Hand-over after the visit to the grid operator's maintenance department.

They run outdoor high-voltage substations and want an autonomous wheeled inspection robot, so that staff no longer walk the yards to read gauges. It drives taught routes, stops at set points, and reads gauges and temperatures by day, by night and in rain. They buy by public tender for about 200 robots a year. It is premium equipment: price is scored, but behind uptime and repair with parts that any dealer stocks.

**The yard**
- Gates are 600 mm wide. It must turn round in a 1.1 m aisle and stay under 1.1 m high in every position.
- Ramps reach 15 degrees; it must climb them and stand there without power. Kerbs are 40 mm.
- At least 1 m/s on the level.
- IP55, full sun at 40 °C.

**Handling**
- 100 kg at most. Two people carry a dead robot, and each grip must bear 450 N.
- 36 V supply, 5 hours per charge. The battery is exchanged on site with hand tools.

**Looking**
- A 2-megapixel 30x zoom camera and a 640 x 480 thermal imager look the same way. They reach any bearing without unwinding, from 25 degrees below level to 80 above, and return to a taught direction within 0.2 degrees.
- The operator's standard navigation scanner (105 x 102 x 162 mm, M5 threads in its sides) must shift in height by at least 80 mm on the route, since fence rails differ between sites.

**Charging**
- Existing docks have two flat upright pads, 56 mm between centres and 235 mm above ground, for 10 A. The robot's own contacts must be dead away from the dock.

**Safety**
- If it touches a person or equipment at any speed, it must stop before a hard part reaches them.
- One emergency button stops all motion, while pictures and radio stay on.

## Design

**What the ramps and kerbs ask of the wheels**

I size the drive at the 100 kg limit, on 300 mm tyres. A 15 degree ramp asks 100 x 9.81 x sin 15° x 0.15 / 2 = 19 N m a side, and about 21 with 3 % rolling resistance. Turning on the spot is harder: the tyres of one side can ask for 100 x 9.81 / 2 x 0.15 = 74 N m at a grip of 1 before they slip. The drive therefore needs over 20 N m steadily and over 74 N m briefly.

**Turning round in 1.1 m**

Steered front wheels lose here. With the 343 mm wheelbase and 35 degrees of lock, the turning radius is 490 mm at the rear axle. The outer bumper end, 251 mm out, then sweeps at least 741 mm, so the aisle would have to be 1.5 m wide. Four fixed wheels that skid turn about their own middle and need no steering axes.

The chassis box sits 21.5 mm behind the middle of the wheelbase. The front bumper is therefore 43 mm deeper than the rear one, which puts both edges 416.5 mm from the turning centre. The bumper ends describe a 916 mm circle.

**One motor a side**

Four wheel motors would each need the full torque for the moment when only one wheel of a side grips. One 400 W servo a side, with a chain between the axles, sends its torque to whichever wheel holds. The 20:1 reducer and a 15 to 30 tooth chain give 40:1: 75 rpm, or 1.18 m/s, with 45 N m rated and 85 N m peak at the wheels. At the peak the reducer gives 42.5 N m of its 45, and the chain pulls 85 / 0.0456 = 1.9 kN against the reducer's 3.2 kN radial rating.

Motor and reducer are 220 mm long and nearly fill the box's width, so one lies over the front axle and the other over the rear.

The 20 mm C45 axles are checked with two diagonal wheels carrying everything while they skid sideways. 490 N x (150 + 14) mm = 80 N m gives 125 MPa at the wheel's keyway. At the chain end, 1.9 kN pulling 30 mm out and 85 N m of torque come to about 140 MPa. Both stay under half the 305 MPa at which normalised C45 yields. Fatigue at the keyways and shoulders isn't shown and has to be worked out.

Torque has another limit. At the budgeted 82 kg, with the centre of mass estimated 314 mm up, the front axle lifts at 804 x 0.17 x 0.15 / (2 x 0.314) = 33 N m a side. The drivers hold common torque to 30 N m and allow 55 N m for 5 s only at 0.15 m/s, for kerbs. Spring brakes hold 0.6 x 40 = 24 N m a side.

**A battery between two towers**

5 hours on a 36 V, 50 Ah pack (1,800 Wh) allows 360 W on average; the electronics take about 60 W. The pack weighs 17 kg and belongs low in the middle. One central mast for cameras and scanner would block its way out, so the camera head stands at the front and the scanner column at the rear. The pack rises between them with about 5 mm at each end, then leaves sideways under the level head. Four knobs free the lid and two screws the clamp bar. One person would have to lift the 17 kg at arm's length, so the pack has a webbing grip on each side of the bar, and two people on the robot's right lift 8.5 kg each. Stiff grips would leave a hand 25 mm between pack and head; 250 mm of webbing rises about 80 mm and leans clear of the head while that faces ahead. On a low battery the robot turns the head there, and level, before it shuts down. If it dies with the head elsewhere, the worms hold it there; their pulleys, behind the pedestal's back and the head's rear cover, then turn it by hand.

The scanner faces rearward, and the column hides the way ahead from it. It serves for finding position; ten sonars watch for obstacles.

**Stopping short of people**

Each bumper carries a pressure-sensitive edge with 20 mm of soft travel. An echo within 1.2 m slows the robot to 0.15 m/s, which takes 0.49 m at 1 m/s² from its top speed of 1 m/s. From 0.15 m/s it stops in about 8 mm, including 4 mm to switch. From the 1.18 m/s that the drive can do, braking alone would take 1.18² / (2 x 4.9) = 0.14 m, and a bumper that deep would cost the turning circle. The drivers therefore hold the robot to 1 m/s, and there I rely on the sonars. They can miss someone, so the front bumper must yield over the whole stop: 1² / (2 x 4.9) = 0.10 m plus switching, if wet ground gives a grip of 0.5, which must be measured before its depth is set.

Downhill the limit is 0.6 m/s: 15 degrees leave 9.81 x (0.5 x cos 15° - sin 15°) = 2.2 m/s² of braking, which takes 0.6² / (2 x 2.2) = 0.08 m. Backwards it is 0.15 m/s. Turns are held to 0.27 rad/s, so that even the ends of a front bumper 0.1 m deeper, 545 mm out, swing at 0.15 m/s. The robot drives only with the head facing ahead, as a barrel turned aside reaches almost to the bumper's front.

The emergency button opens the motor supply and closes the brakes. Computer, cameras and radio have their own branch.

**Aiming two cameras**

One box with both cameras on a fork would need a drive in an exposed arm. Instead, two barrels sit on the ends of one hollow tilt shaft, 143 mm either side of the pan axis, with a cast housing between them that keeps the drive dry. The head sweeps 248 mm about the pan axis; the lift's belt case begins at 261 mm.

Pan and tilt each have the same kind of drive: a stepper, a 2:1 belt and a 50:1 worm, for about 0.2 x 100 x 0.4 = 8 N m. Barrels of 4.5 kg, 50 mm out of balance, ask 2.2 N m. A planetary gear would need a brake; a worm with a 4 degree lead holds by itself. An eccentric sets its play to 0.04 mm at 31 mm radius, or 0.07 degrees. A slip ring makes pan endless. A lamp, a wiper and window heaters serve night and rain.

**Shifting the scan, and docking**

A belt hoist would drop the scanner when power fails. A Tr12 x 2 screw does not, and moves the slide 100 mm on two 12 mm rods. A working load of 400 N asks 400 x 0.0055 x tan 12° = 0.47 N m of the motor's 0.72.

For charging, a push rod carries two copper contacts 70 mm out, 16 mm past the rear bumper. A diode keeps them dead off the dock.

**Making 200 a year**

Box, covers, bumpers and pedestal are 5052 sheet, laser-cut, bent and welded, so their shapes are flat faces and straight bends, but for the rolled strip behind each safety edge. The 800 rims repay a gravity die and have draft. Housing, pan base and barrel caps are investment-cast A356, machined only at seats and holes. The other bearing carriers are turned or milled 6061. The head's rear cover is sintered nylon, since 200 would not repay a mould. Bearings, chains, seals and belts are stock sizes.

**Wiring, heat and water**

The head unplugs at three sockets just inside the pedestal's back panel. Its leads pass slip ring, spindle and tilt shaft; the scanner's run in a cable chain. Drivers, converter and computer are bolted to two belly trays, which lead their heat into the hull. With 60 W inside and 110 W of sun, 170 / (0.8 m² x 13) puts the hull 16 K above the air. At 40 °C that is 56 °C before the servos' own heat, while LiFePO4 cells may commonly be charged only up to 45 °C. Gaskets or sealant close the joints, membranes let hull and head breathe, and the trays drain.

**Building and opening it**

The chassis is welded and coated; then axles, drives and chains go in and the deck closes it. Covers, head and lift follow as units built on the bench; the barrels go on once the head is in place. Trays, battery and lid go in last, so they come out first. Chains and drives are reached from below; the deck comes off only for an overhaul.

**Check against the brief**

- Gate: 503 mm over the bumper edges now. Edges outside the tyres make it about 490 + 2 x 30 = 550 mm, plus their brackets and clearance from the tyres, so to be checked.
- Aisle: 916 mm with the present bumpers. A front one 0.1 m deeper has its ends 483 mm ahead of the turning centre and 251 mm out, which makes 2 x √(483² + 251²) = 1,089 mm, so to be checked once its depth and the side edges are settled.
- Height: met, 918 mm at the worst tilt.
- Mass: 82 kg budgeted, to be weighed.
- Grips: 450 N x 81 mm bends the 118 x 4 mm bracket under a handle to 116 MPa; to be proof-loaded.
- Speed: met, 1 m/s, to which the drivers hold the drive's 1.18 m/s.
- Ramp: met, 21 N m against 30 driving and 19 against 24 standing.
- Kerb: missed in the wet, and to be tested in the dry; the tyre needs an estimated grip of 0.65, against the 0.5 assumed for wet ground. The tread needs lugs deep enough to hook the edge, tested there in the wet; they may cost turning torque, but a longer wheelbase would cost the aisle.
- 5 hours, IP55 and 40 °C sun: to be tested. Before that, the pack's maker must allow charging at 56 °C, or the robot must cool down first; and the lift motor, out in the rain with no IP class, needs a sealed type or a hood.
- Battery exchange: met, by two people with 8.5 kg each, while the head is level and faces ahead.
- Camera angles: met in travel, endless and -30 to +90 degrees. The view is missed in part: the column stands 60 mm above the cameras' axis and hides each one's level view about 25 degrees to one side of straight back, so the robot must turn there. May it do so at your stops?
- Cameras: they look the same way, keyed on one shaft. Models with 2 megapixels and 30x zoom, and with 640 x 480, have yet to be chosen to fit the barrels.
- Taught routes, and readings by night and in rain: not shown. The driving software must be proved on a route in a yard, the lamp's reach worked out for your farthest gauge, and the thermal window, which has no wiper, tried in rain.
- Return within 0.2 degrees: 0.07 of play, to be tested.
- Scan height: met, 100 mm.
- Dock: met, contacts 56 mm apart at 235 mm, fused at 15 A.
- Stop on contact: missed. It holds at 0.15 m/s straight ahead, and back while the charging contacts are drawn in, which the controls must ensure; at full speed the edge is too shallow if the sonars see nothing, and the sides, which swing in a turn, have no edge. They need one too, on brackets outside the tyres that have to be worked out together with the front bumper's depth; turns are slow enough for its 20 mm.
- Emergency button: met.
- Dealer parts: met for bearings, chains, seals and belts; housings, covers and boards are our own. So are sprockets, pinions, worms and the worm wheels, which wear: stock ones must replace them, or dealers hold spares.
- Price: not costed.
- Uptime: open until the lives of the wearing parts are worked out.

One more weak spot: the brakes have no hand release, so a dead robot must be carried. They need a release lever.

The model that follows doesn't yet have the deeper front bumper, the side edges and the tread lugs. All of them hold up its release: without them someone can be struck, and a wet kerb can end a route. The lift motor's protection from rain and the brakes' release lever are still missing too.

design.py (build123d, millimetres) builds the pieces and their assembly, and ends with product, the parts list, where each made piece names the folder of its shop programs. Part 1 of 6:

FILE: design.py
"""Four-wheel substation inspection robot: skid-steered chassis, pan-tilt camera head, scanner lift."""

import functools
import math

from build123d import *


# The head end is the front (-x); the robot's left side is -y.

# ---- Pose
PAN, TILT = 38, 6
WHEEL_TURNS = (12, -12, 0, 24)  # front left, rear left, front right, rear right; whole sprocket teeth

# ---- Threads, ISO metric coarse
PITCH = {3: 0.5, 4: 0.7, 5: 0.8, 6: 1.0, 8: 1.25}
TAP_DRILL = {3: 2.5, 4: 3.3, 5: 4.2, 6: 5.0, 8: 6.8}
CLEAR = {3: 3.4, 4: 4.5, 5: 5.5, 6: 6.6, 8: 9.0}
SUNK_HEAD = 2.24  # ISO 10642 head, in diameters
CLINCH = {4: (5.4, 7.9, 2), 6: (8.7, 11, 4)}  # self-clinching nuts: hole, body, height
WASHER = (6.4, 12, 1.6)  # ISO 7089 M6

# ---- Fits, on the diameter
TIGHT, EASY = 0.02, 0.06  # bearing rings are pressed, keyed hubs slide on
FIBRE_T, FIBRE_GAP = 0.6, 0.5  # hard gaskets, free and fitted
SNUG, GROMMET_SQUEEZE = 0.4, 1.8  # rubber bushes, and a sealing grommet, in their holes
SEAL_WASHER_T, SEAL_WASHER_GAP = 1.25, 1  # under glands and switches, free and fitted

# ---- Sheet
EDGE_BREAK, FINGER_D = 0.3, 12  # long sheets are brushed along every cut edge that a finger meets

# ---- Chassis box
BOX_X, BOX_Y, BOX_FACET = 303, 152, 42
FLOOR_Z = 85  # ground clearance
PLATE_T, END_T = 6, 3
WALL_Z, WALL_H = FLOOR_Z + PLATE_T, 262
FLANGE_Z, FLANGE_T, FLANGE_W = WALL_Z + WALL_H, 5, 20
GASKET_T, GASKET_GAP = 2.5, 2
DECK_Z = FLANGE_Z + FLANGE_T + GASKET_GAP
DECK_TOP = DECK_Z + PLATE_T
DECK_EDGE_X, DECK_EDGE_Y, RAIL_SCREW_X = BOX_X - FLANGE_W / 2, BOX_Y - FLANGE_W / 2, 45
DECK_SCREWS = [(sx * x, sy * y) for x, y in ((120, DECK_EDGE_Y), (190, DECK_EDGE_Y), (252, DECK_EDGE_Y), (DECK_EDGE_X, 100), (DECK_EDGE_X, 33)) for sx in (-1, 1) for sy in (-1, 1)]
RAIL_SCREWS = [(sx * RAIL_SCREW_X, sy * DECK_EDGE_Y) for sy in (-1, 1) for sx in (-1, 1)]
HATCH_X, HATCH_Y, COLLAR_T, COLLAR_H, SEAL_W, SEAL_H = 97, 128, 3, 12.5, 12, 8  # battery hatch
GLAND_X, GLAND_BORE, GLAND_R, GLAND_SQUEEZE = 186, 18, 6.2, (1.6, 1.1)
GLAND_WAYS = ({0: 3, 2: 3.5, 3: 3.5, 5: 5}, dict(enumerate((3, 4, 2.5, 5, 2.5, 2.5, 4, 2.5))))  # each cable's size, front and rear; way 7 is the middle one
STOP_Z, KEY_Z, PANEL_HOLE = 268, 290, 22.4  # IEC 60947 22 mm panel holes
VENT_D, DECK_VENT, TRAY_DRAIN, HEAD_VENT = 12, (225, 0), (0, -75), (58, 0)  # M12 x 1.5 breathers and drains

# ---- Wheels
TYRE_R, TYRE_W, TREAD_BLOCKS = 150, 78, 54
SIDEWALL_RINGS = [(113, 35.3), (137, 37.3)]  # raised lines at the rim and the shoulder: radius, distance from the middle
AXLE_X, AXLE_Z, TRACK = (-193, 150), TYRE_R, 412
RIM_R, BEAD_R, BEAD_Z, RIM_FACE, RIM_PAD, BOLT_SEAT = 109, 101.2, 29, 33, 14, 24  # ETRTO 8 inch rim: both bead seats are 202.4 across
SPOKES, BOLT_R, SPIGOT_D, RING_R, RING_T, RIM_DRAFT = 5, 42, 40, 92, 4, 2
BEAD_GRIP = 1  # each bead is this much smaller than its seat, and the rim ring squeezes it sideways by as much
BEAD_LEAD, RIM_BORE = 1.5, (91.5, 95.5)  # the seat's lead-in; the rim's inner radius at the spokes and at its heel
SPOKE_BACK, CAP_SKIRT, CAP_GROOVE = 20, 7, (15, 3, 0.5)  # the hub cap's groove: radius, width, depth

# ---- Axle units, z outboard from the side wall's outer face
AXLE_D, AXLE_END, AXLE_SET = 20, (-51, 72), 2.5  # the idle axle slides this far each way to tension the side chain
WHEEL_BEARING, WHEEL_BEARING_Z = (20, 28.6, 47, 14), (-16, 20)  # 6204: bore, inner ring, outside, width
HOUSING_D, HOUSING_FLANGE, HOUSING_SCREW_R, HOUSING_NOSE = 60, (104, 10), 42, 42
HUB_Z, HUB_FACE, HUB_END = WHEEL_BEARING_Z[1] + WHEEL_BEARING[3], TRACK / 2 - BOX_Y + RIM_PAD, 73
KEY_W, KEY_DEPTH, KEY_RISE = 6, 3.5, 2.8  # DIN 6885 keyways
SERVO_KEY, SERVO_KEY_L, REDUCER_KEY_L = (5, 3, 2.3), 20, 25  # width, depth, rise
AXLE_KEY_L, WASHER_T = 32, 4
AXLE_KEY_Z = (AXLE_END[0] + AXLE_KEY_L / 2, AXLE_END[1] - AXLE_KEY_L / 2)  # their seats run out at the axle's ends

# ---- Chain drive, ISO 606 06B-1
CHAIN_PITCH, ROLLER_D, TOOTH_W, CHAIN_H, CHAIN_W = 9.525, 6.35, 5.3, 8.2, 12
SPROCKET_TEETH, PINION_TEETH, SPROCKET_L, PINION_L = 30, 15, 18, 18
TIP_D = {SPROCKET_TEETH: 95, PINION_TEETH: 49}
ROLLER_SEAT, SEAT_ANGLE, FLANK_L = 3.25, 135, 4.5  # the seat spans 90 / teeth less than this angle
TOOTH_RELIEF = (1.2, 3, 10)  # each side of a tooth leads in between the link plates: width, height, blend radius
SPROCKET_Z = (WHEEL_BEARING_Z[0] - SPROCKET_L, WHEEL_BEARING_Z[0] - 2 * SPROCKET_L)
DRIVE_RISE, DRIVE_FACE_Y, DRIVE_RATIO = 100, 86, 20
SERVO_W, SERVO_PILOT, SERVO_SCREW_R, SERVO_SHAFT, SERVO_L, REDUCER_L = 60, 50, 35, 14, 135, 85  # 60 mm servo flange
SERVO_KEY_Z, REDUCER_KEY_Z, REDUCER_NOSE = 18, 20, 35
PILLAR_L, PILLAR_AT = BOX_Y - 2 * PLATE_T - DRIVE_FACE_Y, (44, 25)
PINION_Z = BOX_Y + SPROCKET_Z[1] - DRIVE_FACE_Y
TENSIONER_X, TENSIONER_D, TENSIONER_L, TENSIONER_SLEEVE = -88, 36, 20, (6.4, 10, 14)  # the sleeve: bore, outside, length
TAKE_UP, TAKE_UP_T, TAKE_UP_PAD, TAKE_UP_SCREWS = 40, 5, (24, 46, 10), [(-30, -10), (-30, 12)]  # the shoe's travel, its plate, and the pad on the wall
CHAIN_GUIDE, CHAIN_GUIDE_Y, CHAIN_GUIDE_SCREWS = (200, 22, 8), 121, [(-92, 0), (92, 0)]

# ---- Battery and electronics
BATTERY, BATTERY_X = (172, 210, 230), -8  # it lifts out between the pedestal and the lift motor
BATTERY_SOCKETS = {"main": ((-68, -75), (24, 30, 16)), "charge": ((69, -78), (18, 24, 12)), "data": ((-71, 68), (16, 16, 10))}  # place, size
CHEEK_T, CHEEK_X, BAR_SCREW_Y, BAR_X, BAR_Y, BAR_T, BOND_X = 3, 72, 119, 35, 127, 4, 58
PAD_W, PAD_T, BAR_Z = 20, 3, BATTERY[2] + 2.4  # the bar squeezes its pads by a fifth
DUCT, DUCT_Z = (140, 35, 1.5), 297.5  # length, side, wall
TRAY_X, TRAY_HALF, TRAY_T, TRAY_OPENING, TRAY_SCREW_AT = 194, 100, 5, 84, (92, 31)  # the trays close two service openings in the floor from below
TRAY_Z = FLOOR_Z - FIBRE_GAP - TRAY_T
# units with a flange at each end: place (x, y), body (length, width, height)
DRIVER_AT, DRIVER = ((0, -48), (0, -6)), (140, 36, 70)
CONTACTOR_AT, CONTACTOR = (48, 42), (44, 40, 58)
CONVERTER_AT, CONVERTER = (-34, 42), (66, 46, 32)
RESISTOR_AT, RESISTOR = (-20, 75), (60, 14, 16)
PRECHARGER_AT, PRECHARGER = (54, 74), (32, 16, 24)
COMPUTER_AT, COMPUTER = (0, 0), (140, 124, 55)
SWITCH_AT, SWITCH = (215, 44), (96, 44, 28)
RADIO_AT, RADIO = (215, -45), (96, 60, 26)
# these three lie across the robot, at the edges of the hatch
IMU_AT, IMU = (-122, 45), (24, 36, 22)
FUSE_AT, FUSE = (-116, -30), (60, 24, 24)
DIODE_AT, DIODE = (116, -30), (50, 24, 20)
EAR, EAR_T = 12, 3
CABLE_HOLE, SLIDE_HOLE, BUSH_HOLE, LEAD_HOLE = 26, 20, 14, 10  # for split cable bushes; each hole passes its leads' plugs
M12_PLUG = (15, 22, 30)  # IEC 61076-2-101, angled: diameter, height, reach
POWER_BOARD, POWER_BOARD_AT, AXIS_BOARD, BOARD_T, BOARD_R, BOARD_INSET, SPACER_H = (132, 84), (-211, 64), (72, 62), 1.6, 2, 4, 8
POWER_PLUGS = {"supply": (-46, 35), "computer": (-28, 35), "network": (-16, 35), "scanner": (-5, 35), "head": (11, 35), "lift": (33, 35), "push rod": (51, 35),
               "front edge": (-53.5, -35), "coil": (-41.5, -35), "drivers": (-22.5, -35), "front sonars": (-4, -35), "rear sonars": (12.5, -35), "inertial": (28, -35),
               "battery": (40.5, -35), "rear edge": (51, -35), "stop loop": (58, -22)}
AXIS_PLUGS = {"supply": (-18, 25), "onward": (1, 25), "stepper": (19, 25), "lamp": (-23, -26), "wiper": (-12, -26), "camera": (-1, -26), "thermal": (7, -26), "reader": (19, -26)}

# ---- Bumpers
SHELF_Z, SHELF_T, SHELF_DEPTH, SHELF_Y = 168, 3, (107, 64), 240  # depth at front and rear
SHELF_ROOT, SHELF_DROP, SHELF_STRAIGHT, SHELF_R = 108, 56, 90, 370
FASCIA_BACK, FASCIA_H, EDGE_DEPTH, RIB_Y = 2, 28, 30, 60
EDGE_WAIST, EDGE_RIBS = 3, (3, 4.5, 3, 0.8)  # the ribs of its end caps: count, pitch, width, rise
BUMPER_SCREWS = [(s * y, z) for s in (-1, 1) for y, z in ((88, -18), (32, -43))]
EDGE_CABLE_Z = SHELF_Z - 24

# ---- Charging contact, z rearward from the box's back
CHARGER_Z, CHARGER, CHARGER_BACK, CHARGER_STROKE = 235, (110, 80, 37), 18, 70
CARRIER, CONTACT, CONTACT_Y, CONTACT_SEAT = (92, 58, 16), (28, 44, 4), 28, 1.5
CONTACT_TAIL, CHARGER_RODS = -CHARGER_STROKE - CHARGER_BACK - 10, [(y, 0) for y in (-CONTACT_Y, 0, CONTACT_Y)]
ROD_RING, ROD_GLAND = (9.5, 2.5), (14, 3.2)  # the rods' O-rings and their counterbores
ROD_LEAD_IN = (2.5, 1.5, 18, 3)  # ISO 3601-2, where a rod enters its O-ring: length at the tail and at the shoulder, angle, blend radius
FLAT_SEAL_T, FLAT_SEAL_GAP = 2, 1.5  # gaskets of this box and of the barrels, free and fitted
CHARGER_GRIP = END_T + FLAT_SEAL_GAP
CHARGER_SCREWS = [(sx * 45, sy * 30) for sx in (-1, 1) for sy in (-1, 1)]
PUSH_SCREWS = [(0, -20), (0, 20)]

# ---- Covers; all slopes are 45 degrees, sizes are those of the inner face
COVER_T, COVER_Z, COVER_RUN = 2, 351, 75
COVER_X, COVER_Y, COVER_FACET, COVER_END = 324, 184, 60, 112
SONAR_Z, SONAR_Y, SONAR_D, SONAR_WALL, SONAR_L = 390, (-66, 0, 66), 38, 2, 35
LID_X, LID_TOP, RAIL_T, BACKER_T, BACKER_X, COVER_TOP_T = 108, 386, 3, 4, (114, 232), 3
LID_FLANGE = (143, 15)  # turned down at the lid's ends: half length, height
KNOB_X, KNOB_Z, HANDLE_X, HANDLE_Z, HANDLE_SPAN = 69, 360, 182, 365, 84
POST_W, POST_L, POST_X, POST_Y, POST_THREAD = 30, 55, (129, 205), 83, 20
TOP_Z, TOP_T = DECK_TOP + POST_L + BACKER_T + COVER_TOP_T, 8
TAB_Z, TAB_SCREW_Z, TAB_SCREW_X, TAB_SCREW_Y = 414, 419, 130, (-66, -33, 0, 33, 66)
END_HOLES, FACET_HOLES, SIDE_HOLES = [(33, 394), (56, 361)], (9, 409), [(161, 392), (225, 392), (225, 418)]  # small holes in the slopes: across, height
HANDLE_SEAT = 6
TOWER_Z = TOP_Z + TOP_T
RISER_SCREWS = [(POST_X[0] + POST_W / 2 + 15, y) for y in (-118, 118)]
POD_X, POD_Y, POD_TOP, POD_SCREW_X, POD_FOOT_Z = (158, 228), (115, 160), 472, (171, 215), 398
POD_LID_T, POD_LID_INSET = 2, 5

# ---- Pedestal, z from the front top plate
PAN_X, TILT_Z = -178, 748
PEDESTAL, SHELL_T = (76, 73, 140), 2  # half length, half width, height
BACK_SEAL_T, BACK_SEAL_GAP = 3, 2  # foam under the back, free and fitted
SHELL_BACK = PEDESTAL[0] - SHELL_T - BACK_SEAL_GAP
TOWER_SOCKETS, TOWER_PLUG_TURNS = [(y, 18) for y in (-36, 0, 36)], (115, 150, 65)  # two for Ethernet, one for power and bus
SOCKET_X, SOCKET_PLATE, SOCKET_SHANK, GROMMET_HOLE = 44, (50, 31), (16, 8), 22  # the sockets face the pedestal's back; their plate's half width and top
WING_Y, WING_Z, WING_BREAK, WING_SWEEP = 145, (54, 104), 80, 13
LIGHT_Y, LIGHT_HOLE, SHELL_SCREW_Y, SHELL_TOP_SCREW_Y = (64, 112), 16.4, 132, 52
STAND_X, STAND_Y, STAND_T, STAND_SCREWS = 48, 62, 4, [(x, y) for x in (-34, 28) for y in (-48, 48)]
PAN_PLATE_T, PAN_PLATE_SCREW_X, STAND_TAB, WEB_H = 10, 28, 38, 72
PAN_FACE = TOWER_Z + PEDESTAL[2] - SHELL_T - PAN_PLATE_T
STAND_BOARD_Z = 52

# ---- Pan base and spindle, z up from the pan plate's underside
BASE_FLANGE, BASE_FLANGE_T, BASE_BODY, BASE_TOP, BASE_SPIGOT, BASE_BOLT_R = 64, 6, 47, 58, 56, 56
BASE_Z = PAN_PLATE_T + SHELL_T
NECK_D, NECK_Z, NECK_PILOT, NECK_SCREW_R = 70, 60, 20, 26
HEAD_BEARING, HEAD_SHAFT, HEAD_BORE = (25, 30, 42, 9), 25, 13  # 6905
HEAD_SEAT, HEAD_HUB = HEAD_SHAFT + TIGHT / 2, HEAD_SHAFT + 2 * TIGHT
PAN_SEAL_W, SPINDLE_TAIL, LOCKNUT_T, SPINDLE_RELIEF = 6, 35, 7, (24.5, 12, 39)  # the relief between its seats: diameter, from, to
SLIP_Z, SLIP_T, SLIP_SCREW_R, SLIP_FOOT = 46, 3, 15.5, [(-60, -14), (-60, 14)]
SLIP_STUB, SLIP_FLATS, DOG_SEAT, DOG_PLAY = (9, 7), 7, (16, 8), 0.4  # a dog in the spindle's end turns the slip ring by the flats of its stub

# ---- Worm unit of pan and tilt; z from its mounting face, the wheel's axis at the origin
MODULE, WHEEL_TEETH, WORM_D, PRESSURE_ANGLE = 1.25, 50, 17.5, 20
BACKLASH = 0.04  # 0.07 degrees at the head; the eccentric sets it, and takes up wear
WORM_X, WORM_Z, WORM_L, WORM_SPAN = (MODULE * WHEEL_TEETH + WORM_D) / 2, 20, 26, 21
LEAD = math.pi * MODULE
ENCODER_W, WHEEL_L, WHEEL_FACE = 8, 18, 12
HEAD_KEY, HEAD_KEY_RISE = (16, 8, 4, 7), 3.3  # DIN 6885-1 for a 25 mm shaft: length, width, depth, height
WORM_BEARING = (8, 12.5, 22, 7)  # 608
SMALL_JOURNAL, SMALL_SEAT = WORM_BEARING[0] + 0.006, WORM_BEARING[2] - TIGHT / 2  # the journal is ground to k5
WORM_SEAT, WORM_SHIM_T = WORM_BEARING[2] + TIGHT, 0.5  # the worm's outer rings slide in, on retaining compound
BLOCK_X, BLOCK_H, BLOCK_FLOOR, BLOCK_SCREWS, BLOCK_PIVOT, DOWEL_D = (26, 70), 34, 7, [(63, -11), (63, 12)], (58, -25.5), 4
BLOCK_RELIEF = (2, 3)  # off the cheeks' corners, which clear the wheel's teeth by 0.8 at full infeed
SPANNER_WAY, BLOCK_SPACER = (56, 40), (5.3, 10, 8)  # cheek and stepper plate stop short for a ring spanner, which passes over the eccentric to the raised screw
ECCENTRIC_THROW, ECCENTRIC_D, ECCENTRIC_H, ECCENTRIC_SLOT = 0.8, 7, 4, (9.5, 7.05)  # it swings the block about its pivot, 0.5 each way at the worm
STEP_PLATE_T, STEP_PLATE_SCREWS = 3, [(52, 10), (52, 30)]
BELT_SPAN, BELT_SET, STEPPER_OFFSET = 44.5, 1.5, 4  # GT2 belt of 75 teeth; the motor slides each way to tension it
STEPPER_AT = (WORM_X + STEPPER_OFFSET, WORM_Z + math.sqrt(BELT_SPAN**2 - STEPPER_OFFSET**2))
NEMA_HOLES, NEMA_PILOT = 31, 22  # NEMA 17
PULLEY_TEETH, PULLEY_L, PULLEY_LIFT, BELT_W = (40, 20), 14, 3, 6
READER_SCREWS = [(-30, -10), (-30, 10)]

# ---- Tilt housing, about the crossing of the pan and tilt axes
HEAD_Y, HEAD_WALL, HEAD_FLOOR = 76, 4, -112
CROWN_AT, CROWN_R, CHIN_X, CHIN, HEAD_BACK, HEEL_X, HEEL_Z, CAP_X = (-14, -2), 74, -65, 15, 80, 104, -57, 114
SIDE_SCREWS = [(-57, -94), (80, -104), (72, 6), (-14, 64), (-80, -2)]
SIDE_DOWELS, SIDE_PAD = [(28, 49), (-71, -35)], (9, 0.5)  # the side plate sits on faced pads, over a gap for its sealant
DOWEL_SLIP, DOWEL_DEPTH, DOWEL_POSITION = 4.05, 9, 0.02  # the plate's reamed holes take up what the dowels' distance may differ in the two pieces
BACK_SEATS, BACK_SCREW_Y, BACK_SEAT_D = [(HEAD_BACK, -8), (96, -102)], 56, 13  # of the rear cover's screws
SERVICE_Y, SERVICE_Z, SILL_Z = 64, (-92, -16), -95  # the opening behind the rear cover
CAP_TOP, CAP_WALL, CAP_SEAL_T, CAP_SEAL_GAP = 14, 3, 1.5, 1  # the cover's foam, free and fitted
HEAD_BOARD_AT, COUPLER_AT, COUPLER = (102, -50), (54, -58), (24, 26, 9)  # the board lies in the cover, the Ethernet coupler just inside the opening
CARTRIDGE_D, CARTRIDGE_FLANGE, CARTRIDGE_SCREW_R = 52, (74, 9), 31
SHIM_T, SHAFT_RING, RING_GROOVE, SHAFT_GLAND, TILT_SEAL = 1, (35.5, 2), (9, 3), 38.5, (30, 38, 5)  # the O-ring between sleeve and barrel: its size, groove (place, width) and bore
TILT_STOPS, STOP_PIN, STOP_ANGLE, STOP_Y = (-33, 93), (8, 30), 45, -62  # the stops lie 3 degrees outside the working range
SHAFT_D, SHAFT_SLOT = 29, (-30, 40, 11, 12)  # the cables' slot: place, length, width, depth
NAME_PLATE, NAME_PLATE_Z = (62, 25, 0.8), -78

# ---- Barrels, x along the optical axis, origin on the tilt axis
BARREL_Y, BARREL_R, BARREL_KEEL, BARREL_CHINE = 143, 60, (33, -62), -33
TUBE_X, TUBE_Y, TUBE_STEP, TUBE_WALL, TUBE_PAD = 107, 57, 12, 3, 50
FRONT_L, FRONT_WALL, HOOD_L, REAR_L = 20, 8, 30, 23
PORTS = [(-46, 24), (46, 24), (-41, -40), (41, -40)]
BEZEL_D, WINDOW_D, WINDOW_T = 74, (66, 46), 3  # glass, germanium
LUG_X, LUG_Z, LUG_FOOT, LUG_T, LUG_BORE, LUG_SCREWS = (20, 33), (-25, 19), 8, 15, 22, [(-26.5, 6), (26.5, 6)]  # its two feet bridge the locknut
LUG_KEY, LUG_KEY_RISE, LUG_SLIT, PINCH_AT = (12, 6, 2.5, 4), 1.6, 5, (16, -17.5)  # DIN 6885-3 for a 22 mm shaft: length, width, depth, height
HEATER, DESICCANT = (62, 76, 0.5), (50, 36, 10)
SLED_Z, SLED_T, SLED_Y, CAMERA_X, CAMERA_SCREWS = -34, 3, 39, (-95, -10), [(x, y) for x in (-85, -25) for y in (-18, 18)]
SLED_SCREWS, TUBE_FLOOR = [(x, y) for x in (-101, 95) for y in (-24, 24)], BARREL_KEEL[1] + BARREL_R - TUBE_Y + TUBE_WALL
LAMP_D, LAMP_X, LAMP_L, LAMP_Z, LAMP_BEZEL, LAMP_SCREW_X = 53, -104, 76, 91, 12, (-20, -8)
WIPER_AT, WIPER_PARK, WIPER_SWEEP, BLADE_R = (43, -14), 19, 90, (21, 69)  # the blade sweeps the whole of the lens
LEAF_T, LEAF_W, LEAF_Z, LEAF_FREE = 0.5, 7, (10, 7), 2.5  # the arm is bent so many degrees further than it sits, and presses with 1.4 N

# ---- Scanner lift, origin at the foot of the column's front face
COLUMN_X, COLUMN, COLUMN_FACET, COLUMN_T = 135, (80, 65, 372), 16, 3  # depth, half width, height
FOOT_H, MID_Z, MID_H, CROWN_Z, BLOCK_BACK = 31, 169, 30, 334, 71
COLUMN_SCREWS = [(35, 21), (62, 21), (35, 181), (35, 344)]
BLANKS = [(62, -1, 243), (62, -1, 310), (62, 1, 135)]  # screws that close the holes for accessories: x, side, z
FOOT_SCREWS = [(x, y) for x in (16, 58) for y in (-24, 24)]
LIFT_STROKE, CARRIAGE_H, SLIDE_X, SLIDE_Y = 100, 30, 72, 60
CARRIAGE_Z = (FOOT_H, CROWN_Z - LIFT_STROKE - CARRIAGE_H)
ROD_D, ROD_X, ROD_Y, ROD_SEAT, SCREW_X, NUT_SCREW_R = 12, 42, 38, 15, 37, 12.5
SCREW_D, SCREW_LEAD, NUT_D, NUT_FLANGE = 12, 2, 18, 32  # ISO 2904 Tr12x2, whose 9.5 root leaves full journals
LIFT_MOTOR_X, LEDGE_X, LEDGE_Y, LEDGE_H, LEDGE_FLOOR, LEDGE_SCREW_Y = -27, -52, (28, 38), 20, 4, 26
LEDGE_Z, LID_T = MID_Z + MID_H - LEDGE_H, 2
CARRIAGE_SCREWS, LIMIT_Z, LIMIT_X = [(y, z) for y in (-47, 47) for z in (8, 22)], (45, 327), 11
CHANNEL_X, CHANNEL_Y, CROWN_T = 53, 38, 8  # the cable channel, behind the rods
TRACK_R, TRACK_SIZE, TRACK_Z = 27, (16, 14), (186, 218)  # the cable chain in it: radius, section, and its fixed and moving ends
STRIP_W, STRIP_SQUEEZE = 5, 0.15  # rubber strips keep the rain out beside the slide
SCANNER_X, SCANNER_Z, SCANNER, SCANNER_SOCKETS = 87, 204, (105, 102, 162), [(24, -12), (24, 12)]  # SICK LMS111
YOKE_Z, YOKE_H, YOKE_T, YOKE_SCREW_X, YOKE_SCREW_Y = (228, 342), 40, 3, 98, 34
GUARD_X, GUARD_H, GUARD_T = (50, 96), 152, 2
MIC_Z, MIC_LEAD_X, SLIDE_CABLE_Z, MOTOR_CABLE_Z, RISE_X = 130, 84.5, 185, 11, 61
PERCH_X, PERCH_Z, PERCH_OUT, PERCH_T, PERCH_SCREWS, AERIAL_AT = (25, 67), (54, 121), 48, 2, [(35, 63), (35, 107)], (46, 92)


# ======================================================================== features

LOW, HIGH = (Align.CENTER, Align.CENTER, Align.MIN), (Align.CENTER, Align.CENTER, Align.MAX)
FLIP = Rot(180, 0, 0)
sin, cos, tan = (lambda a, f=f: f(math.radians(a)) for f in (math.sin, math.cos, math.tan))


def frame(origin, z, x=None):
    return Plane(origin, x_dir=x, z_dir=z).location


def across_x(x):
    """The plane at x, with coordinates (y, z)."""
    return Plane.YZ.offset(x)


def across_y(y):
    """The plane at y, with coordinates (x, z); it faces -y."""
    return Plane.XZ.offset(-y)


def spots(points, z=0, on=Plane.XY):
    return [on.location * Pos(x, y, z) for x, y in points]


def under(places):
    return [p * FLIP for p in places]


def circle(count, r, start=0):
    return [(r * cos(start + 360 * k / count), r * sin(start + 360 * k / count)) for k in range(count)]


def corners(x, y, at=(0, 0)):
    return [(at[0] + sx * x, at[1] + sy * y) for sx, sy in ((-1, -1), (1, -1), (1, 1), (-1, 1))]


def mirrored(half):
    """An outline that is symmetric about its first axis, from its upper half."""
    return [*half, *[(p[0], -p[1], *p[2:]) for p in reversed(half)]]


def outline(points, plane=Plane.XY, radius=0):
    """A sketch through corners (u, v) or (u, v, corner radius)."""
    area = sum(a[0] * b[1] - a[1] * b[0] for a, b in zip(points, [*points[1:], points[0]]))
    points = [(*p, radius)[:3] for p in (points if area > 0 else points[::-1])]
    with BuildSketch(plane) as sketch:
        Polygon(*[p[:2] for p in points], align=None)
        for r in sorted({p[2] for p in points} - {0}):
            fillet([v for v in sketch.vertices() if any(p[2] == r and math.dist(p[:2], (v.X, v.Y)) < 1e-5 for p in points)], r)
    return sketch.sketch


def folded(line, t, r, plane=Plane.XY):
    """The section of a bent sheet, which lies to the left of line; r is the inside radius."""
    ways = [(Vector(b) - Vector(a)).normalized() for a, b in zip(line, line[1:])]
    near, far = [], []
    for p, a, b in zip(line, [ways[0], *ways], [*ways, ways[-1]]):
        shift, side = Vector(-a.Y - b.Y, a.X + b.X) * (t / (1 + a.dot(b))), round(a.cross(b).Z, 6)
        near.append((*p, r + t if side > 0 else r if side else 0))
        far.append((p[0] + shift.X, p[1] + shift.Y, r if side > 0 else r + t if side else 0))
    return outline(near + far[::-1], plane)


def turned(rows, mode=Mode.ADD):
    """Revolves rows of (radius, z) about z."""
    revolve(outline(rows, Plane.XZ), Axis.Z, mode=mode)


def sleeve(bore, d, z0, z1, edge=0.3):
    r0, r1 = bore / 2, d / 2
    inner = [(r0 + edge, z1), (r0, z1 - edge), (r0, z0 + edge), (r0 + edge, z0)] if bore else [(0, z1), (0, z0)]
    turned([(r1 - edge, z0), (r1, z0 + edge), (r1, z1 - edge), (r1 - edge, z1), *inner])


def block(xs, ys, zs, radius=0, mode=Mode.ADD):
    extrude(outline([(xs[0], ys[0]), (xs[1], ys[0]), (xs[1], ys[1]), (xs[0], ys[1])], Plane.XY.offset(zs[0]), radius), zs[1] - zs[0], mode=mode)


def pegs(places, d, height):
    with Locations(*places):
        Cylinder(d / 2, height, align=LOW)


def holes(places, d, depth):
    """Holes that go down from each place, against its z."""
    with Locations(*places):
        Cylinder(d / 2, depth, align=HIGH, mode=Mode.SUBTRACT)


def seats(places, d, depth, lead=0.5):
    """Bores with a lead-in chamfer."""
    holes(places, d, depth)
    with Locations(*places):
        Cone(d / 2, d / 2 + lead, lead, align=HIGH, mode=Mode.SUBTRACT)


def tapped(places, size, depth):
    """Blind threads, drilled three pitches deeper."""
    holes(places, size, depth)
    holes(places, TAP_DRILL[size], depth + 3 * PITCH[size])


def sunk(places, size, depth):
    """Countersunk clearance holes for ISO 10642."""
    head = SUNK_HEAD * size / 2
    holes(places, CLEAR[size], depth)
    with Locations(*places):
        Cone(size / 2, head, head - size / 2, align=HIGH, mode=Mode.SUBTRACT)


def slots(places, length, width, depth):
    """Round-ended slots that lie along each place's x."""
    with BuildSketch(*places) as sketch:
        SlotOverall(length, width)
    extrude(sketch.sketch, -depth, mode=Mode.SUBTRACT)


def brushed(blank, t, edge):
    """A sheet with its outline and its openings broken on both sides; with no edge, as it is cut."""
    if not edge:
        return blank
    with BuildPart() as sheet:
        add(blank)
        cuts = [f for f in sheet.faces() if f.area < t * f.outer_wire().length and any(abs(e.length - t) < 0.001 for e in f.edges())]
        rims = {e for f in cuts for e in f.edges()}
        chamfer([e for f in sheet.faces() if f not in cuts for w in f.wires() if w.length > math.pi * FINGER_D for e in w.edges() if e in rims], edge)
    return sheet.part


def left_hand(right):
    with BuildPart() as left:
        add(mirror(right, Plane.XZ, mode=Mode.PRIVATE))
    return left.part


def sharp_corners(sketch):
    edges = sketch.edges()
    ways = {v: [e.tangent_at(end) for e in edges for end in (0, 1) if (e @ end - Vector(v)).length < 1e-4] for v in sketch.vertices()}
    return [v for v, (a, b) in ways.items() if abs(a.dot(b)) < 0.99]


def dished(sketch, depth, radius, taper=0):
    """A cast pocket, with a fillet round its floor."""
    with BuildPart() as pocket:
        extrude(sketch, depth, taper=taper)
        fillet(pocket.faces().filter_by(GeomType.PLANE).sort_by(Axis((0, 0, 0), sketch.face().normal_at() * depth))[-1].edges(), radius)
    return pocket.part


def key_seat(d, z):
    """Where a key lies on the +x side of a shaft along z."""
    return frame((d / 2, 0, z), (1, 0, 0), (0, 0, 1))


def keyway(d, z0, z1, width=KEY_W, rise=KEY_RISE):
    block((0, d / 2 + rise), (-width / 2, width / 2), (z0, z1), mode=Mode.SUBTRACT)


# ======================================================================== standard parts

@functools.cache
def make_screw(name):
    kind, size = name.split()
    d, length = map(float, size.lstrip("M").split("x"))
    tip = min(0.12 * d, 0.6)
    head = {
        "ISO4762": lambda r={3: 2.75, 4: 3.5, 5: 4.25, 6: 5, 8: 6.5}.get(d): [(d / 2, 0), (r, 0), (r, 0.9 * d), (0.9 * r, d), (0, d)],
        "ISO7380": lambda r={3: 2.85, 4: 3.8, 5: 4.75, 6: 5.25, 8: 7}.get(d): [(d / 2, 0), (r, 0), (r, 0.1 * d), (0.78 * r, 0.55 * d, 0.4 * d), (0, 0.55 * d)],
        "ISO10642": lambda: [(d / 2, (1 - SUNK_HEAD) * d / 2), (SUNK_HEAD * d / 2, 0), (0, 0)],
        "ISO4026": lambda: [(d / 2, 0), (0, 0)],
        "ISO4017": lambda: [(d / 2, 0), (0, 0)],
        "TAPPING": lambda: [(d / 2, 0), (0.95 * d, 0), (0.95 * d, 0.45 * d), (0.6 * d, 0.83 * d), (0, 0.83 * d)],
    }[kind]()
    point = [(0.1 * d, -length), (d / 2, 0.8 * d - length)] if kind == "TAPPING" else [(d / 2 - tip, -length), (d / 2, tip - length)]
    with BuildPart() as screw:
        turned([(0, -length), *point, *head])
        with BuildSketch(Plane.XY.offset(head[-1][1])):
            RegularPolygon({"ISO4017": 0.8125, "ISO4762": 0.4, "ISO4026": 0.25}.get(kind, 0.3) * d, 6, major_radius=False)
        if kind == "ISO4017":
            extrude(amount=0.66 * d)
        else:
            extrude(amount=-0.42 * d, mode=Mode.SUBTRACT)
    return screw.part


def make_nut(d, flats, height, collar=0):
    with BuildPart() as nut:
        with BuildSketch():
            RegularPolygon(flats / 2, 6, major_radius=False)
        extrude(amount=height)
        if collar:
            pegs([Pos(0, 0, height)], 0.92 * flats, collar)
        Hole(d / 2)
    return nut.part


def make_ring(bore, d, width, edge=0.3):
    with BuildPart() as ring:
        sleeve(bore, d, 0, width, edge)
    return ring.part


def make_inner_ring(bearing):
    return make_ring(bearing[0], bearing[1], bearing[3], 0.2)


def make_outer_ring(bearing):
    return make_ring(bearing[1] + 0.1, bearing[2], bearing[3])


def make_lip_seal(shaft, d, width):
    lip, rim = (shaft - SNUG) / 2, (d + SNUG / 2) / 2
    with BuildPart() as seal:
        turned([(rim, 0), (rim, width), (lip + 0.6, width), (lip, 1.5), (lip + 1, 0.5), (lip + 2, 1.5), (lip + 2, width - 1.5), (rim - 1.5, width - 1.5), (rim - 1.5, 0)])
    return seal.part


def make_o_ring(bore, cord):
    with BuildPart() as ring:
        Torus((bore + cord) / 2, cord / 2)
    return ring.part


def make_key(length, width=KEY_W, depth=KEY_DEPTH, height=None, square_end=False):
    with BuildPart() as key:
        with BuildSketch(Plane.XY.offset(-depth)):
            SlotOverall(length, width)
            if square_end:
                Rectangle(length / 2, width, align=(Align.MIN, Align.CENTER))
        extrude(amount=height or width)
    return key.part


def make_dowel(d, length):
    with BuildPart() as dowel:
        sleeve(0, d, 0, length, d / 10)
    return dowel.part


def make_dome_nut():
    """DIN 1587 M3."""
    with BuildPart() as nut:
        add(make_nut(3, 5.5, 2.4))
        turned([(0, 2.4), (2.6, 2.4), (2.6, 6, 2.4), (0, 6)])
        holes([FLIP], 3, 3.6)
    return nut.part


def make_m12_socket():
    d, length = SOCKET_SHANK
    with BuildPart() as socket:
        with BuildSketch():
            RegularPolygon(9, 6, major_radius=False)
        extrude(amount=3)
        turned([(0, -length), (d / 2, -length), (d / 2, 0), (6, 0), (6, 12), (0, 12)])
    return socket.part


def make_vent():
    """A screw-in breather or drain: its bore opens sideways under the cap."""
    with BuildPart() as vent:
        with BuildSketch():
            RegularPolygon(8, 6, major_radius=False)
        extrude(amount=2)
        turned([(0, -TRAY_T), (VENT_D / 2, -TRAY_T), (VENT_D / 2, 0), (7.5, 0), (7.5, 5.5, 1), (0, 5.5)])
        holes([Pos(0, 0, 4.3)], 7, TRAY_T + 4.3)
        holes([frame((8, 0, 3.2), (1, 0, 0))], 1.8, 16)
    return vent.part


def make_m12_plug():
    """Its lead leaves along +x."""
    d, height, reach = M12_PLUG
    with BuildPart() as plug:
        sleeve(0, d, 0, height, 1)
        pegs([across_x(0).location * Pos(0, height - 7)], 10, reach - d / 2)
        holes([FLIP], 12, 8)
    return plug.part


def make_gland(d, flats, bore, height):
    with BuildPart() as gland:
        with BuildSketch():
            RegularPolygon(flats / 2, 6, major_radius=False)
        extrude(amount=3.5)
        turned([(0, -8), (d / 2, -8), (d / 2, 5.5), (0.52 * flats, 5.5), (0.52 * flats, height, 0.2 * flats), (0, height)])
        Hole(bore / 2)
    return gland.part


def make_seal_washer(bore, d):
    """Lies under z = 0."""
    with BuildPart() as washer:
        sleeve(bore, d, -(SEAL_WASHER_GAP + SEAL_WASHER_T) / 2, (SEAL_WASHER_T - SEAL_WASHER_GAP) / 2)
    return washer.part


GLAND_HOLES = [*circle(7, GLAND_R), (0, 0)]


def make_gland_insert(end):
    """Slit to each hole, so that leads go in with their plugs on; the cap nut shuts the slits."""
    with BuildPart() as insert:
        sleeve(0, GLAND_BORE + GLAND_SQUEEZE[end], 12, 24)
        for k, d in GLAND_WAYS[end].items():
            holes(spots([GLAND_HOLES[k]], 24), d, 12)
    return insert.part


def make_tower_grommet():
    """Seals the head's three leads in the pedestal's floor."""
    r = (GROMMET_HOLE + GROMMET_SQUEEZE) / 2
    with BuildPart() as grommet:
        turned([(0, -TOP_T), (r - 1.5, -TOP_T), (r, 1.5 - TOP_T), (r, 0), (r + 2, 0), (r + 2, 1.5), (0, 1.5)])
        for k, d in list(GLAND_WAYS[0].items())[1:]:
            holes(spots([GLAND_HOLES[k]], 1.5), d, TOP_T + 1.5)
    return grommet.part


def make_flanged_sleeve(bore, d, length, flange, t):
    """The shank goes down from z = 0."""
    with BuildPart() as bush:
        turned([(bore / 2, -length), (d / 2 - 0.3, -length), (d / 2, 0.3 - length), (d / 2, 0), (flange / 2, 0), (flange / 2, t), (bore / 2, t)])
    return bush.part


def make_clinch_nut(size):
    hole, body, height = CLINCH[size]
    return make_flanged_sleeve(size, hole, 0.9, body, height)


def make_blind_nut():
    """An M6 self-clinching nut with a closed end."""
    hole, body, _ = CLINCH[6]
    with BuildPart() as nut:
        turned([(3, -1.4), ((hole + TIGHT) / 2, -1.4), ((hole + TIGHT) / 2, 0), (body / 2, 0), (body / 2, 12.7, 1.5), (0, 12.7), (0, 8), (3, 8)])
    return nut.part


def make_spacer():
    """A hexagon spacer with an M3 stud below and an M3 thread above."""
    with BuildPart() as spacer:
        with BuildSketch():
            RegularPolygon(2.5, 6, major_radius=False)
        extrude(amount=SPACER_H)
        pegs([Pos(0, 0, -4)], 3, 4)
        holes([Pos(0, 0, SPACER_H)], 3, 6)
    return spacer.part


def pulley_r(teeth):
    """The outside radius of a GT2 pulley."""
    return teeth / math.pi - 0.25


def make_pulley(teeth, bore):
    r, hole = pulley_r(teeth), (bore + TIGHT) / 2
    with BuildPart() as pulley:
        turned([(hole, 0), (r + 1.6, 0), (r + 1.6, 1), (r, 1), (r, 8), (r + 1.6, 8), (r + 1.6, 9), (8, 9), (8, PULLEY_L), (hole, PULLEY_L)])
        holes(spots(circle(teeth, r - 0.15), 8), 1.2, 7)
        holes([frame((8, 0, 11.5), (1, 0, 0))], 3, 8)
    return pulley.part


def make_belt(span, teeth):
    """A GT2 belt from a pulley at the origin to one at x = span."""
    with BuildPart() as belt:
        with BuildSketch(Plane.XY.offset(1.5)):
            for back, mode in ((0.8, Mode.ADD), (0, Mode.SUBTRACT)):
                a, b = (pulley_r(n) + back for n in teeth)
                lean = math.degrees(math.acos((a - b) / span))
                p, q = (a * cos(lean), a * sin(lean)), (span + b * cos(lean), b * sin(lean))
                with BuildLine():
                    ThreePointArc(p, (-a, 0), (p[0], -p[1]))
                    Line((p[0], -p[1]), (q[0], -q[1]))
                    ThreePointArc((q[0], -q[1]), (span + b, 0), q)
                    Line(q, p)
                make_face(mode=mode)
        extrude(amount=BELT_W)
    return belt.part


# ======================================================================== chassis

def box_plan(inset=0, radius=4):
    x, y, facet = BOX_X - inset, BOX_Y - inset, BOX_FACET - inset * (2 - math.sqrt(2))
    return outline(mirrored([(x, y - facet), (x - facet, y), (facet - x, y), (-x, y - facet)]), radius=radius)


def facet_place(side, z):
    """The middle of a corner facet, from the end wall's outer face."""
    return frame((-BOX_FACET / 2, side * (BOX_Y - BOX_FACET / 2), z - WALL_Z), (1, side, 0), (0, 0, 1))


def ears(at, size, turn=0):
    return [(at[0] + x, at[1] + y) for x, y in circle(2, (size[0] + EAR) / 2, 180 + turn)]


def board_holes(size, at=(0, 0)):
    return corners(size[0] / 2 - BOARD_INSET, size[1] / 2 - BOARD_INSET, at)


def pitch_r(teeth):
    return CHAIN_PITCH / (2 * sin(180 / teeth))


TRAY_SCREWS = [p for at in (TRAY_SCREW_AT[:1] * 2, TRAY_SCREW_AT, TRAY_SCREW_AT[::-1]) for p in corners(*at)]
FLOOR_SCREWS = [(s * TRAY_X + x, y) for s in (-1, 1) for x, y in TRAY_SCREWS]
POSTS = [(x, s * POST_Y) for x in POST_X for s in (-1, 1)]
HUNG_SCREWS = [p for unit in ((SWITCH_AT, SWITCH), (RADIO_AT, RADIO), (IMU_AT, IMU, 90), (FUSE_AT, FUSE, 90), (DIODE_AT, DIODE, 90)) for p in ears(*unit)]
STRAP_AT = (-112, -110)  # the deck's earth screw
TENSIONER_Z = AXLE_Z + pitch_r(SPROCKET_TEETH) + CHAIN_H / 2 + TENSIONER_D / 2
CHAIN_GUIDES = [Pos(sum(AXLE_X) / 2, 0) * Rot(0, 0, turn) * Pos(0, CHAIN_GUIDE_Y) for turn in (180, 0)]


def make_floor(edge=EDGE_BREAK):
    with BuildPart() as floor:
        extrude(box_plan(), PLATE_T)
        for s in (-1, 1):
            extrude(outline(corners(TRAY_OPENING, TRAY_OPENING, (s * TRAY_X, 0)), radius=6), PLATE_T, mode=Mode.SUBTRACT)
        holes(spots(FLOOR_SCREWS, PLATE_T), 5, PLATE_T)
        holes([guide * p for guide in CHAIN_GUIDES for p in spots(CHAIN_GUIDE_SCREWS, PLATE_T)], 4, PLATE_T)
    return brushed(floor.part, PLATE_T, edge)


def side_wall(drive_x):
    """Lies flat: x along the robot, y up from the floor."""
    half, axle = BOX_X - BOX_FACET, AXLE_Z - WALL_Z
    with BuildPart() as wall:
        block((-half, half), (0, WALL_H), (0, PLATE_T))
        for x in AXLE_X:
            middle, d = Pos(x, axle, PLATE_T), HOUSING_D + 0.4
            if x == drive_x:
                holes([middle], d, PLATE_T)
            else:
                slots([middle], d + 2 * AXLE_SET, d, PLATE_T)
            holes([middle * p for p in spots(circle(4, HOUSING_SCREW_R, 45))], CLINCH[6][0], PLATE_T)
        holes(spots(corners(*PILLAR_AT, (drive_x, axle + DRIVE_RISE)), PLATE_T), CLEAR[6], PLATE_T)
    return wall.part


def make_left_wall():
    return side_wall(AXLE_X[0])


def make_right_wall():
    return side_wall(AXLE_X[1])


def end_wall():
    """Its outer face is x = 0 and looks along +x; the facets stop short for a weld groove."""
    short = END_T * cos(45)
    with BuildPart() as wall:
        extrude(folded(mirrored([(short - BOX_FACET, short - BOX_Y), (0, BOX_FACET - BOX_Y)]), END_T, END_T + 1), WALL_H)
        holes(spots([(y, SHELF_Z + z - WALL_Z) for y, z in BUMPER_SCREWS], on=across_x(0)), CLINCH[6][0], END_T)
        holes(spots([(0, EDGE_CABLE_Z - WALL_Z)], on=across_x(0)), 12.3, END_T)
    return wall.part


def make_front_wall():
    return end_wall()


def make_rear_wall():
    outside = across_x(0).location * Pos(0, CHARGER_Z - WALL_Z)
    with BuildPart() as wall:
        add(end_wall())
        holes([facet_place(-1, STOP_Z), facet_place(1, KEY_Z)], PANEL_HOLE, END_T)
        holes([outside * p for p in spots(CHARGER_SCREWS + PUSH_SCREWS)], CLEAR[5], END_T)
        holes([outside * p for p in spots(CHARGER_RODS)], 12, END_T)
    return wall.part


def deck_frame(t, hole):
    with BuildPart() as strip:
        extrude(box_plan(), t)
        extrude(box_plan(FLANGE_W), t, mode=Mode.SUBTRACT)
        holes(spots(DECK_SCREWS + RAIL_SCREWS, t), hole, t)
    return strip.part


def make_top_flange():
    return deck_frame(FLANGE_T, 5)


def make_deck_gasket():
    return deck_frame(GASKET_T, CLEAR[5])

def make_deck():
    with BuildPart() as deck:
        extrude(box_plan(), PLATE_T)
        block((-HATCH_X, HATCH_X), (-HATCH_Y, HATCH_Y), (0, PLATE_T), 4, Mode.SUBTRACT)
        holes(spots(DECK_SCREWS + RAIL_SCREWS, PLATE_T), CLEAR[5], PLATE_T)
        holes(spots([(s * x, y) for x, y in POSTS for s in (-1, 1)], PLATE_T), CLEAR[8], PLATE_T)
        holes(spots([STRAP_AT], PLATE_T), 6, PLATE_T)
        holes(spots([(s * x, y) for x, y in RISER_SCREWS for s in (-1, 1)] + HUNG_SCREWS, PLATE_T), 4, PLATE_T)
        holes(spots(board_holes(POWER_BOARD, POWER_BOARD_AT), PLATE_T), 3, PLATE_T)
        holes(spots([(-GLAND_X, 0), (GLAND_X, 0)], PLATE_T), 25, PLATE_T)  # M25 x 1.5 glands
        holes(spots([DECK_VENT], PLATE_T), VENT_D, PLATE_T)
    return deck.part


def make_hatch_collar():
    """One half; its edge presses 2.5 into the 8 of foam under the lid."""
    with BuildPart() as collar:
        extrude(folded(mirrored([(0, HATCH_Y), (HATCH_X, HATCH_Y)]), COLLAR_T, 4), COLLAR_H)
    return collar.part


def make_hatch_seal():
    with BuildPart() as seal:
        for out, mode in (((COLLAR_T + SEAL_W) / 2, Mode.ADD), ((COLLAR_T - SEAL_W) / 2, Mode.SUBTRACT)):
            extrude(outline(corners(HATCH_X + out, HATCH_Y + out), radius=6 + out), SEAL_H, mode=mode)
    return seal.part


def make_stop_button():
    with BuildPart() as button:
        turned([(0, -42), (11, -42), (11, 0), (14.5, 0), (14.5, 10), (7, 10), (7, 16), (20, 18), (20, 27, 6), (0, 29)])
    return button.part


def make_key_switch():
    with BuildPart() as switch:
        turned([(0, -42), (11, -42), (11, 0), (14.5, 0), (14.5, 8, 2), (8, 8), (8, 11), (0, 11)])
        extrude(outline([(-4, 11), (4, 11), (11, 20, 4), (11, 34, 6), (-11, 34, 6), (-11, 20, 4)], across_y(1)), 2)
    return switch.part


# ======================================================================== battery and electronics

def make_battery_cheek():
    """Stands on the floor beside the battery; its tabs guide the battery's corners, its flange takes the bar and an earth screw."""
    x, y = BATTERY[0] / 2 + 1, BATTERY[1] / 2 + 1
    with BuildPart() as cheek:
        extrude(folded([(BAR_Y, BAR_Z), (y, BAR_Z), (y, 0)], CHEEK_T, 4, across_x(-CHEEK_X)), 2 * CHEEK_X)
        extrude(folded([(-x, y - 20), (-x, y), (x, y), (x, y - 20)], CHEEK_T, 4), BAR_Z - 12)
        holes(spots([(0, BAR_SCREW_Y), (BOND_X, BAR_SCREW_Y)], BAR_Z), CLINCH[6][0], CHEEK_T)
    return cheek.part


def make_battery_bar():
    """The battery's handle stands through its window."""
    with BuildPart() as bar:
        block((-BAR_X, BAR_X), (-BAR_Y, BAR_Y), (0, BAR_T), 4)
        block((-12, 12), (-68, 68), (0, BAR_T), 3, Mode.SUBTRACT)
        holes(spots([(0, -BAR_SCREW_Y), (0, BAR_SCREW_Y)], BAR_T), CLEAR[6], BAR_T)
    return bar.part


def make_battery_pad():
    with BuildPart() as pad:
        block((-PAD_W / 2, PAD_W / 2), (-95, 95), (-PAD_T, 0))
    return pad.part


def make_duct():
    """Keeps the cables that pass the battery off the side chain."""
    length, side, wall = DUCT
    with BuildPart() as duct:
        for half, mode in ((side / 2, Mode.ADD), (side / 2 - wall, Mode.SUBTRACT)):
            extrude(outline(corners(half, half), across_x(-length / 2), 1), length, mode=mode)
    return duct.part


def make_battery():
    x, y, h = BATTERY[0] / 2, BATTERY[1] / 2, BATTERY[2]
    with BuildPart() as pack:
        block((-x, x), (-y, y), (0, h), 8)
        chamfer(pack.edges().group_by(Axis.Z)[0], 3)
        for at, (length, width, height) in BATTERY_SOCKETS.values():  # keyed sockets
            extrude(outline(corners(length / 2, width / 2, at), Plane.XY.offset(h), 3), height)
        extrude(folded([(60, h), (60, h + 22), (-60, h + 22), (-60, h)], 5, 5, across_x(-9)), 18)  # carrying handle, over the centre of mass
        for s in (-1, 1):  # webbing grips for two people, folded down beside the clamp bar
            block((50 * s - 10, 50 * s + 10), (-55, 55), (h, h + 6))
    return pack.part


def tray(units):
    """Part of the hull: the units' heat goes through it to the air and into the floor."""
    with BuildPart() as plate:
        extrude(outline(corners(TRAY_HALF, TRAY_HALF), radius=8), TRAY_T)
        holes(spots(TRAY_SCREWS, TRAY_T), CLEAR[5], TRAY_T)
        holes(spots([p for unit in units for p in ears(*unit)], TRAY_T), 4, TRAY_T)
        holes(spots([TRAY_DRAIN], TRAY_T), VENT_D, TRAY_T)
    return plate.part


POWER_UNITS = [(DRIVER_AT[0], DRIVER), (DRIVER_AT[1], DRIVER), (CONTACTOR_AT, CONTACTOR), (CONVERTER_AT, CONVERTER), (RESISTOR_AT, RESISTOR), (PRECHARGER_AT, PRECHARGER)]


def make_power_tray():
    return tray(POWER_UNITS)


def make_computer_tray():
    return tray([(COMPUTER_AT, COMPUTER)])


def make_tray_gasket():
    """Of fibre-filled sheet, which bears the screws' load."""
    with BuildPart() as gasket:
        extrude(outline(corners(TRAY_HALF, TRAY_HALF), radius=8), FIBRE_T)
        extrude(outline(corners(TRAY_OPENING, TRAY_OPENING), radius=6), FIBRE_T, mode=Mode.SUBTRACT)
        holes(spots(TRAY_SCREWS, FIBRE_T), CLEAR[5], FIBRE_T)
    return gasket.part


def make_unit(size, sockets=0, fins=0, studs=0):
    """A cased unit with an ear at each end; sockets and studs are on top, fins along its length."""
    x, y, h = size[0] / 2, size[1] / 2, size[2]
    with BuildPart() as unit:
        block((-x, x), (-y, y), (0, h), 3)
        block((-x - EAR, x + EAR), (3 - y, y - 3), (0, EAR_T), 2)
        holes(spots(ears((0, 0), size), EAR_T), CLEAR[4], EAR_T)
        if fins:
            with Locations((0, 0, h)), GridLocations(1, 2 * y / (fins + 1), 1, fins):
                Box(2 * x, y / (fins + 1), 6, align=HIGH, mode=Mode.SUBTRACT)
        if sockets:
            with Locations((0, 0, h - 6)), GridLocations(2 * x / sockets, 1, sockets, 1):
                Box(1.4 * x / sockets, 12, 12, align=LOW)
        if studs:
            with Locations((0, 0, h)), GridLocations(2 * x / studs, 1, studs, 1):
                Cylinder(4, 8, align=LOW)
    return unit.part


def make_fused_unit(size, studs, fuses, side):
    """Its blade fuses pull out of the side that faces the battery hatch."""
    with BuildPart() as unit:
        add(make_unit(size, studs=studs))
        with Locations((0, side * size[1] / 2, size[2] - 6)), GridLocations(size[0] / fuses, 1, fuses, 1):
            Box(20, 10, 6)
    return unit.part


def board(size):
    with BuildPart() as laminate:
        extrude(outline(corners(size[0] / 2, size[1] / 2), radius=BOARD_R), BOARD_T)
        holes(spots(board_holes(size), BOARD_T), 3.2, BOARD_T)
    return laminate.part


def make_power_board():
    return board(POWER_BOARD)


def make_axis_board():
    return board(AXIS_BOARD)


# ======================================================================== bumpers; +x outward from the end wall, z = 0 on top

SHELF_SWEEP = math.degrees(math.asin((SHELF_Y - SHELF_STRAIGHT) / SHELF_R))


def bow(depth, back):
    """The bumper's line in plan, at a distance behind the shelf's edge."""
    r = SHELF_R - back
    with BuildLine() as line:
        Line((depth - back, -SHELF_STRAIGHT), (depth - back, SHELF_STRAIGHT))
        CenterArc((depth - SHELF_R, SHELF_STRAIGHT), r, 0, SHELF_SWEEP)
        CenterArc((depth - SHELF_R, -SHELF_STRAIGHT), r, 0, -SHELF_SWEEP)
    return line.wire()


def shelf(depth):
    tip = (depth - SHELF_R * (1 - cos(SHELF_SWEEP)), SHELF_Y)
    with BuildPart() as plate:
        extrude(folded([(20, 0), (0, 0), (0, -SHELF_DROP)], SHELF_T, 4, across_y(SHELF_ROOT)), 2 * SHELF_ROOT)
        with BuildSketch():
            with BuildLine():
                add(bow(depth, 0))
                Polyline(*mirrored([tip, (depth - 46, 229), (depth - 50, 178), (10, SHELF_ROOT)]))
            make_face()
        extrude(amount=SHELF_T, dir=(0, 0, -1))
        holes(spots(BUMPER_SCREWS, on=across_x(SHELF_T)), CLEAR[6], SHELF_T)
        holes(spots([(0, EDGE_CABLE_Z - SHELF_Z)], on=across_x(SHELF_T)), 20, SHELF_T)
    return plate.part


def make_front_shelf(edge=EDGE_BREAK):
    return brushed(shelf(SHELF_DEPTH[0]), SHELF_T, edge)


def make_rear_shelf(edge=EDGE_BREAK):
    return brushed(shelf(SHELF_DEPTH[1]), SHELF_T, edge)
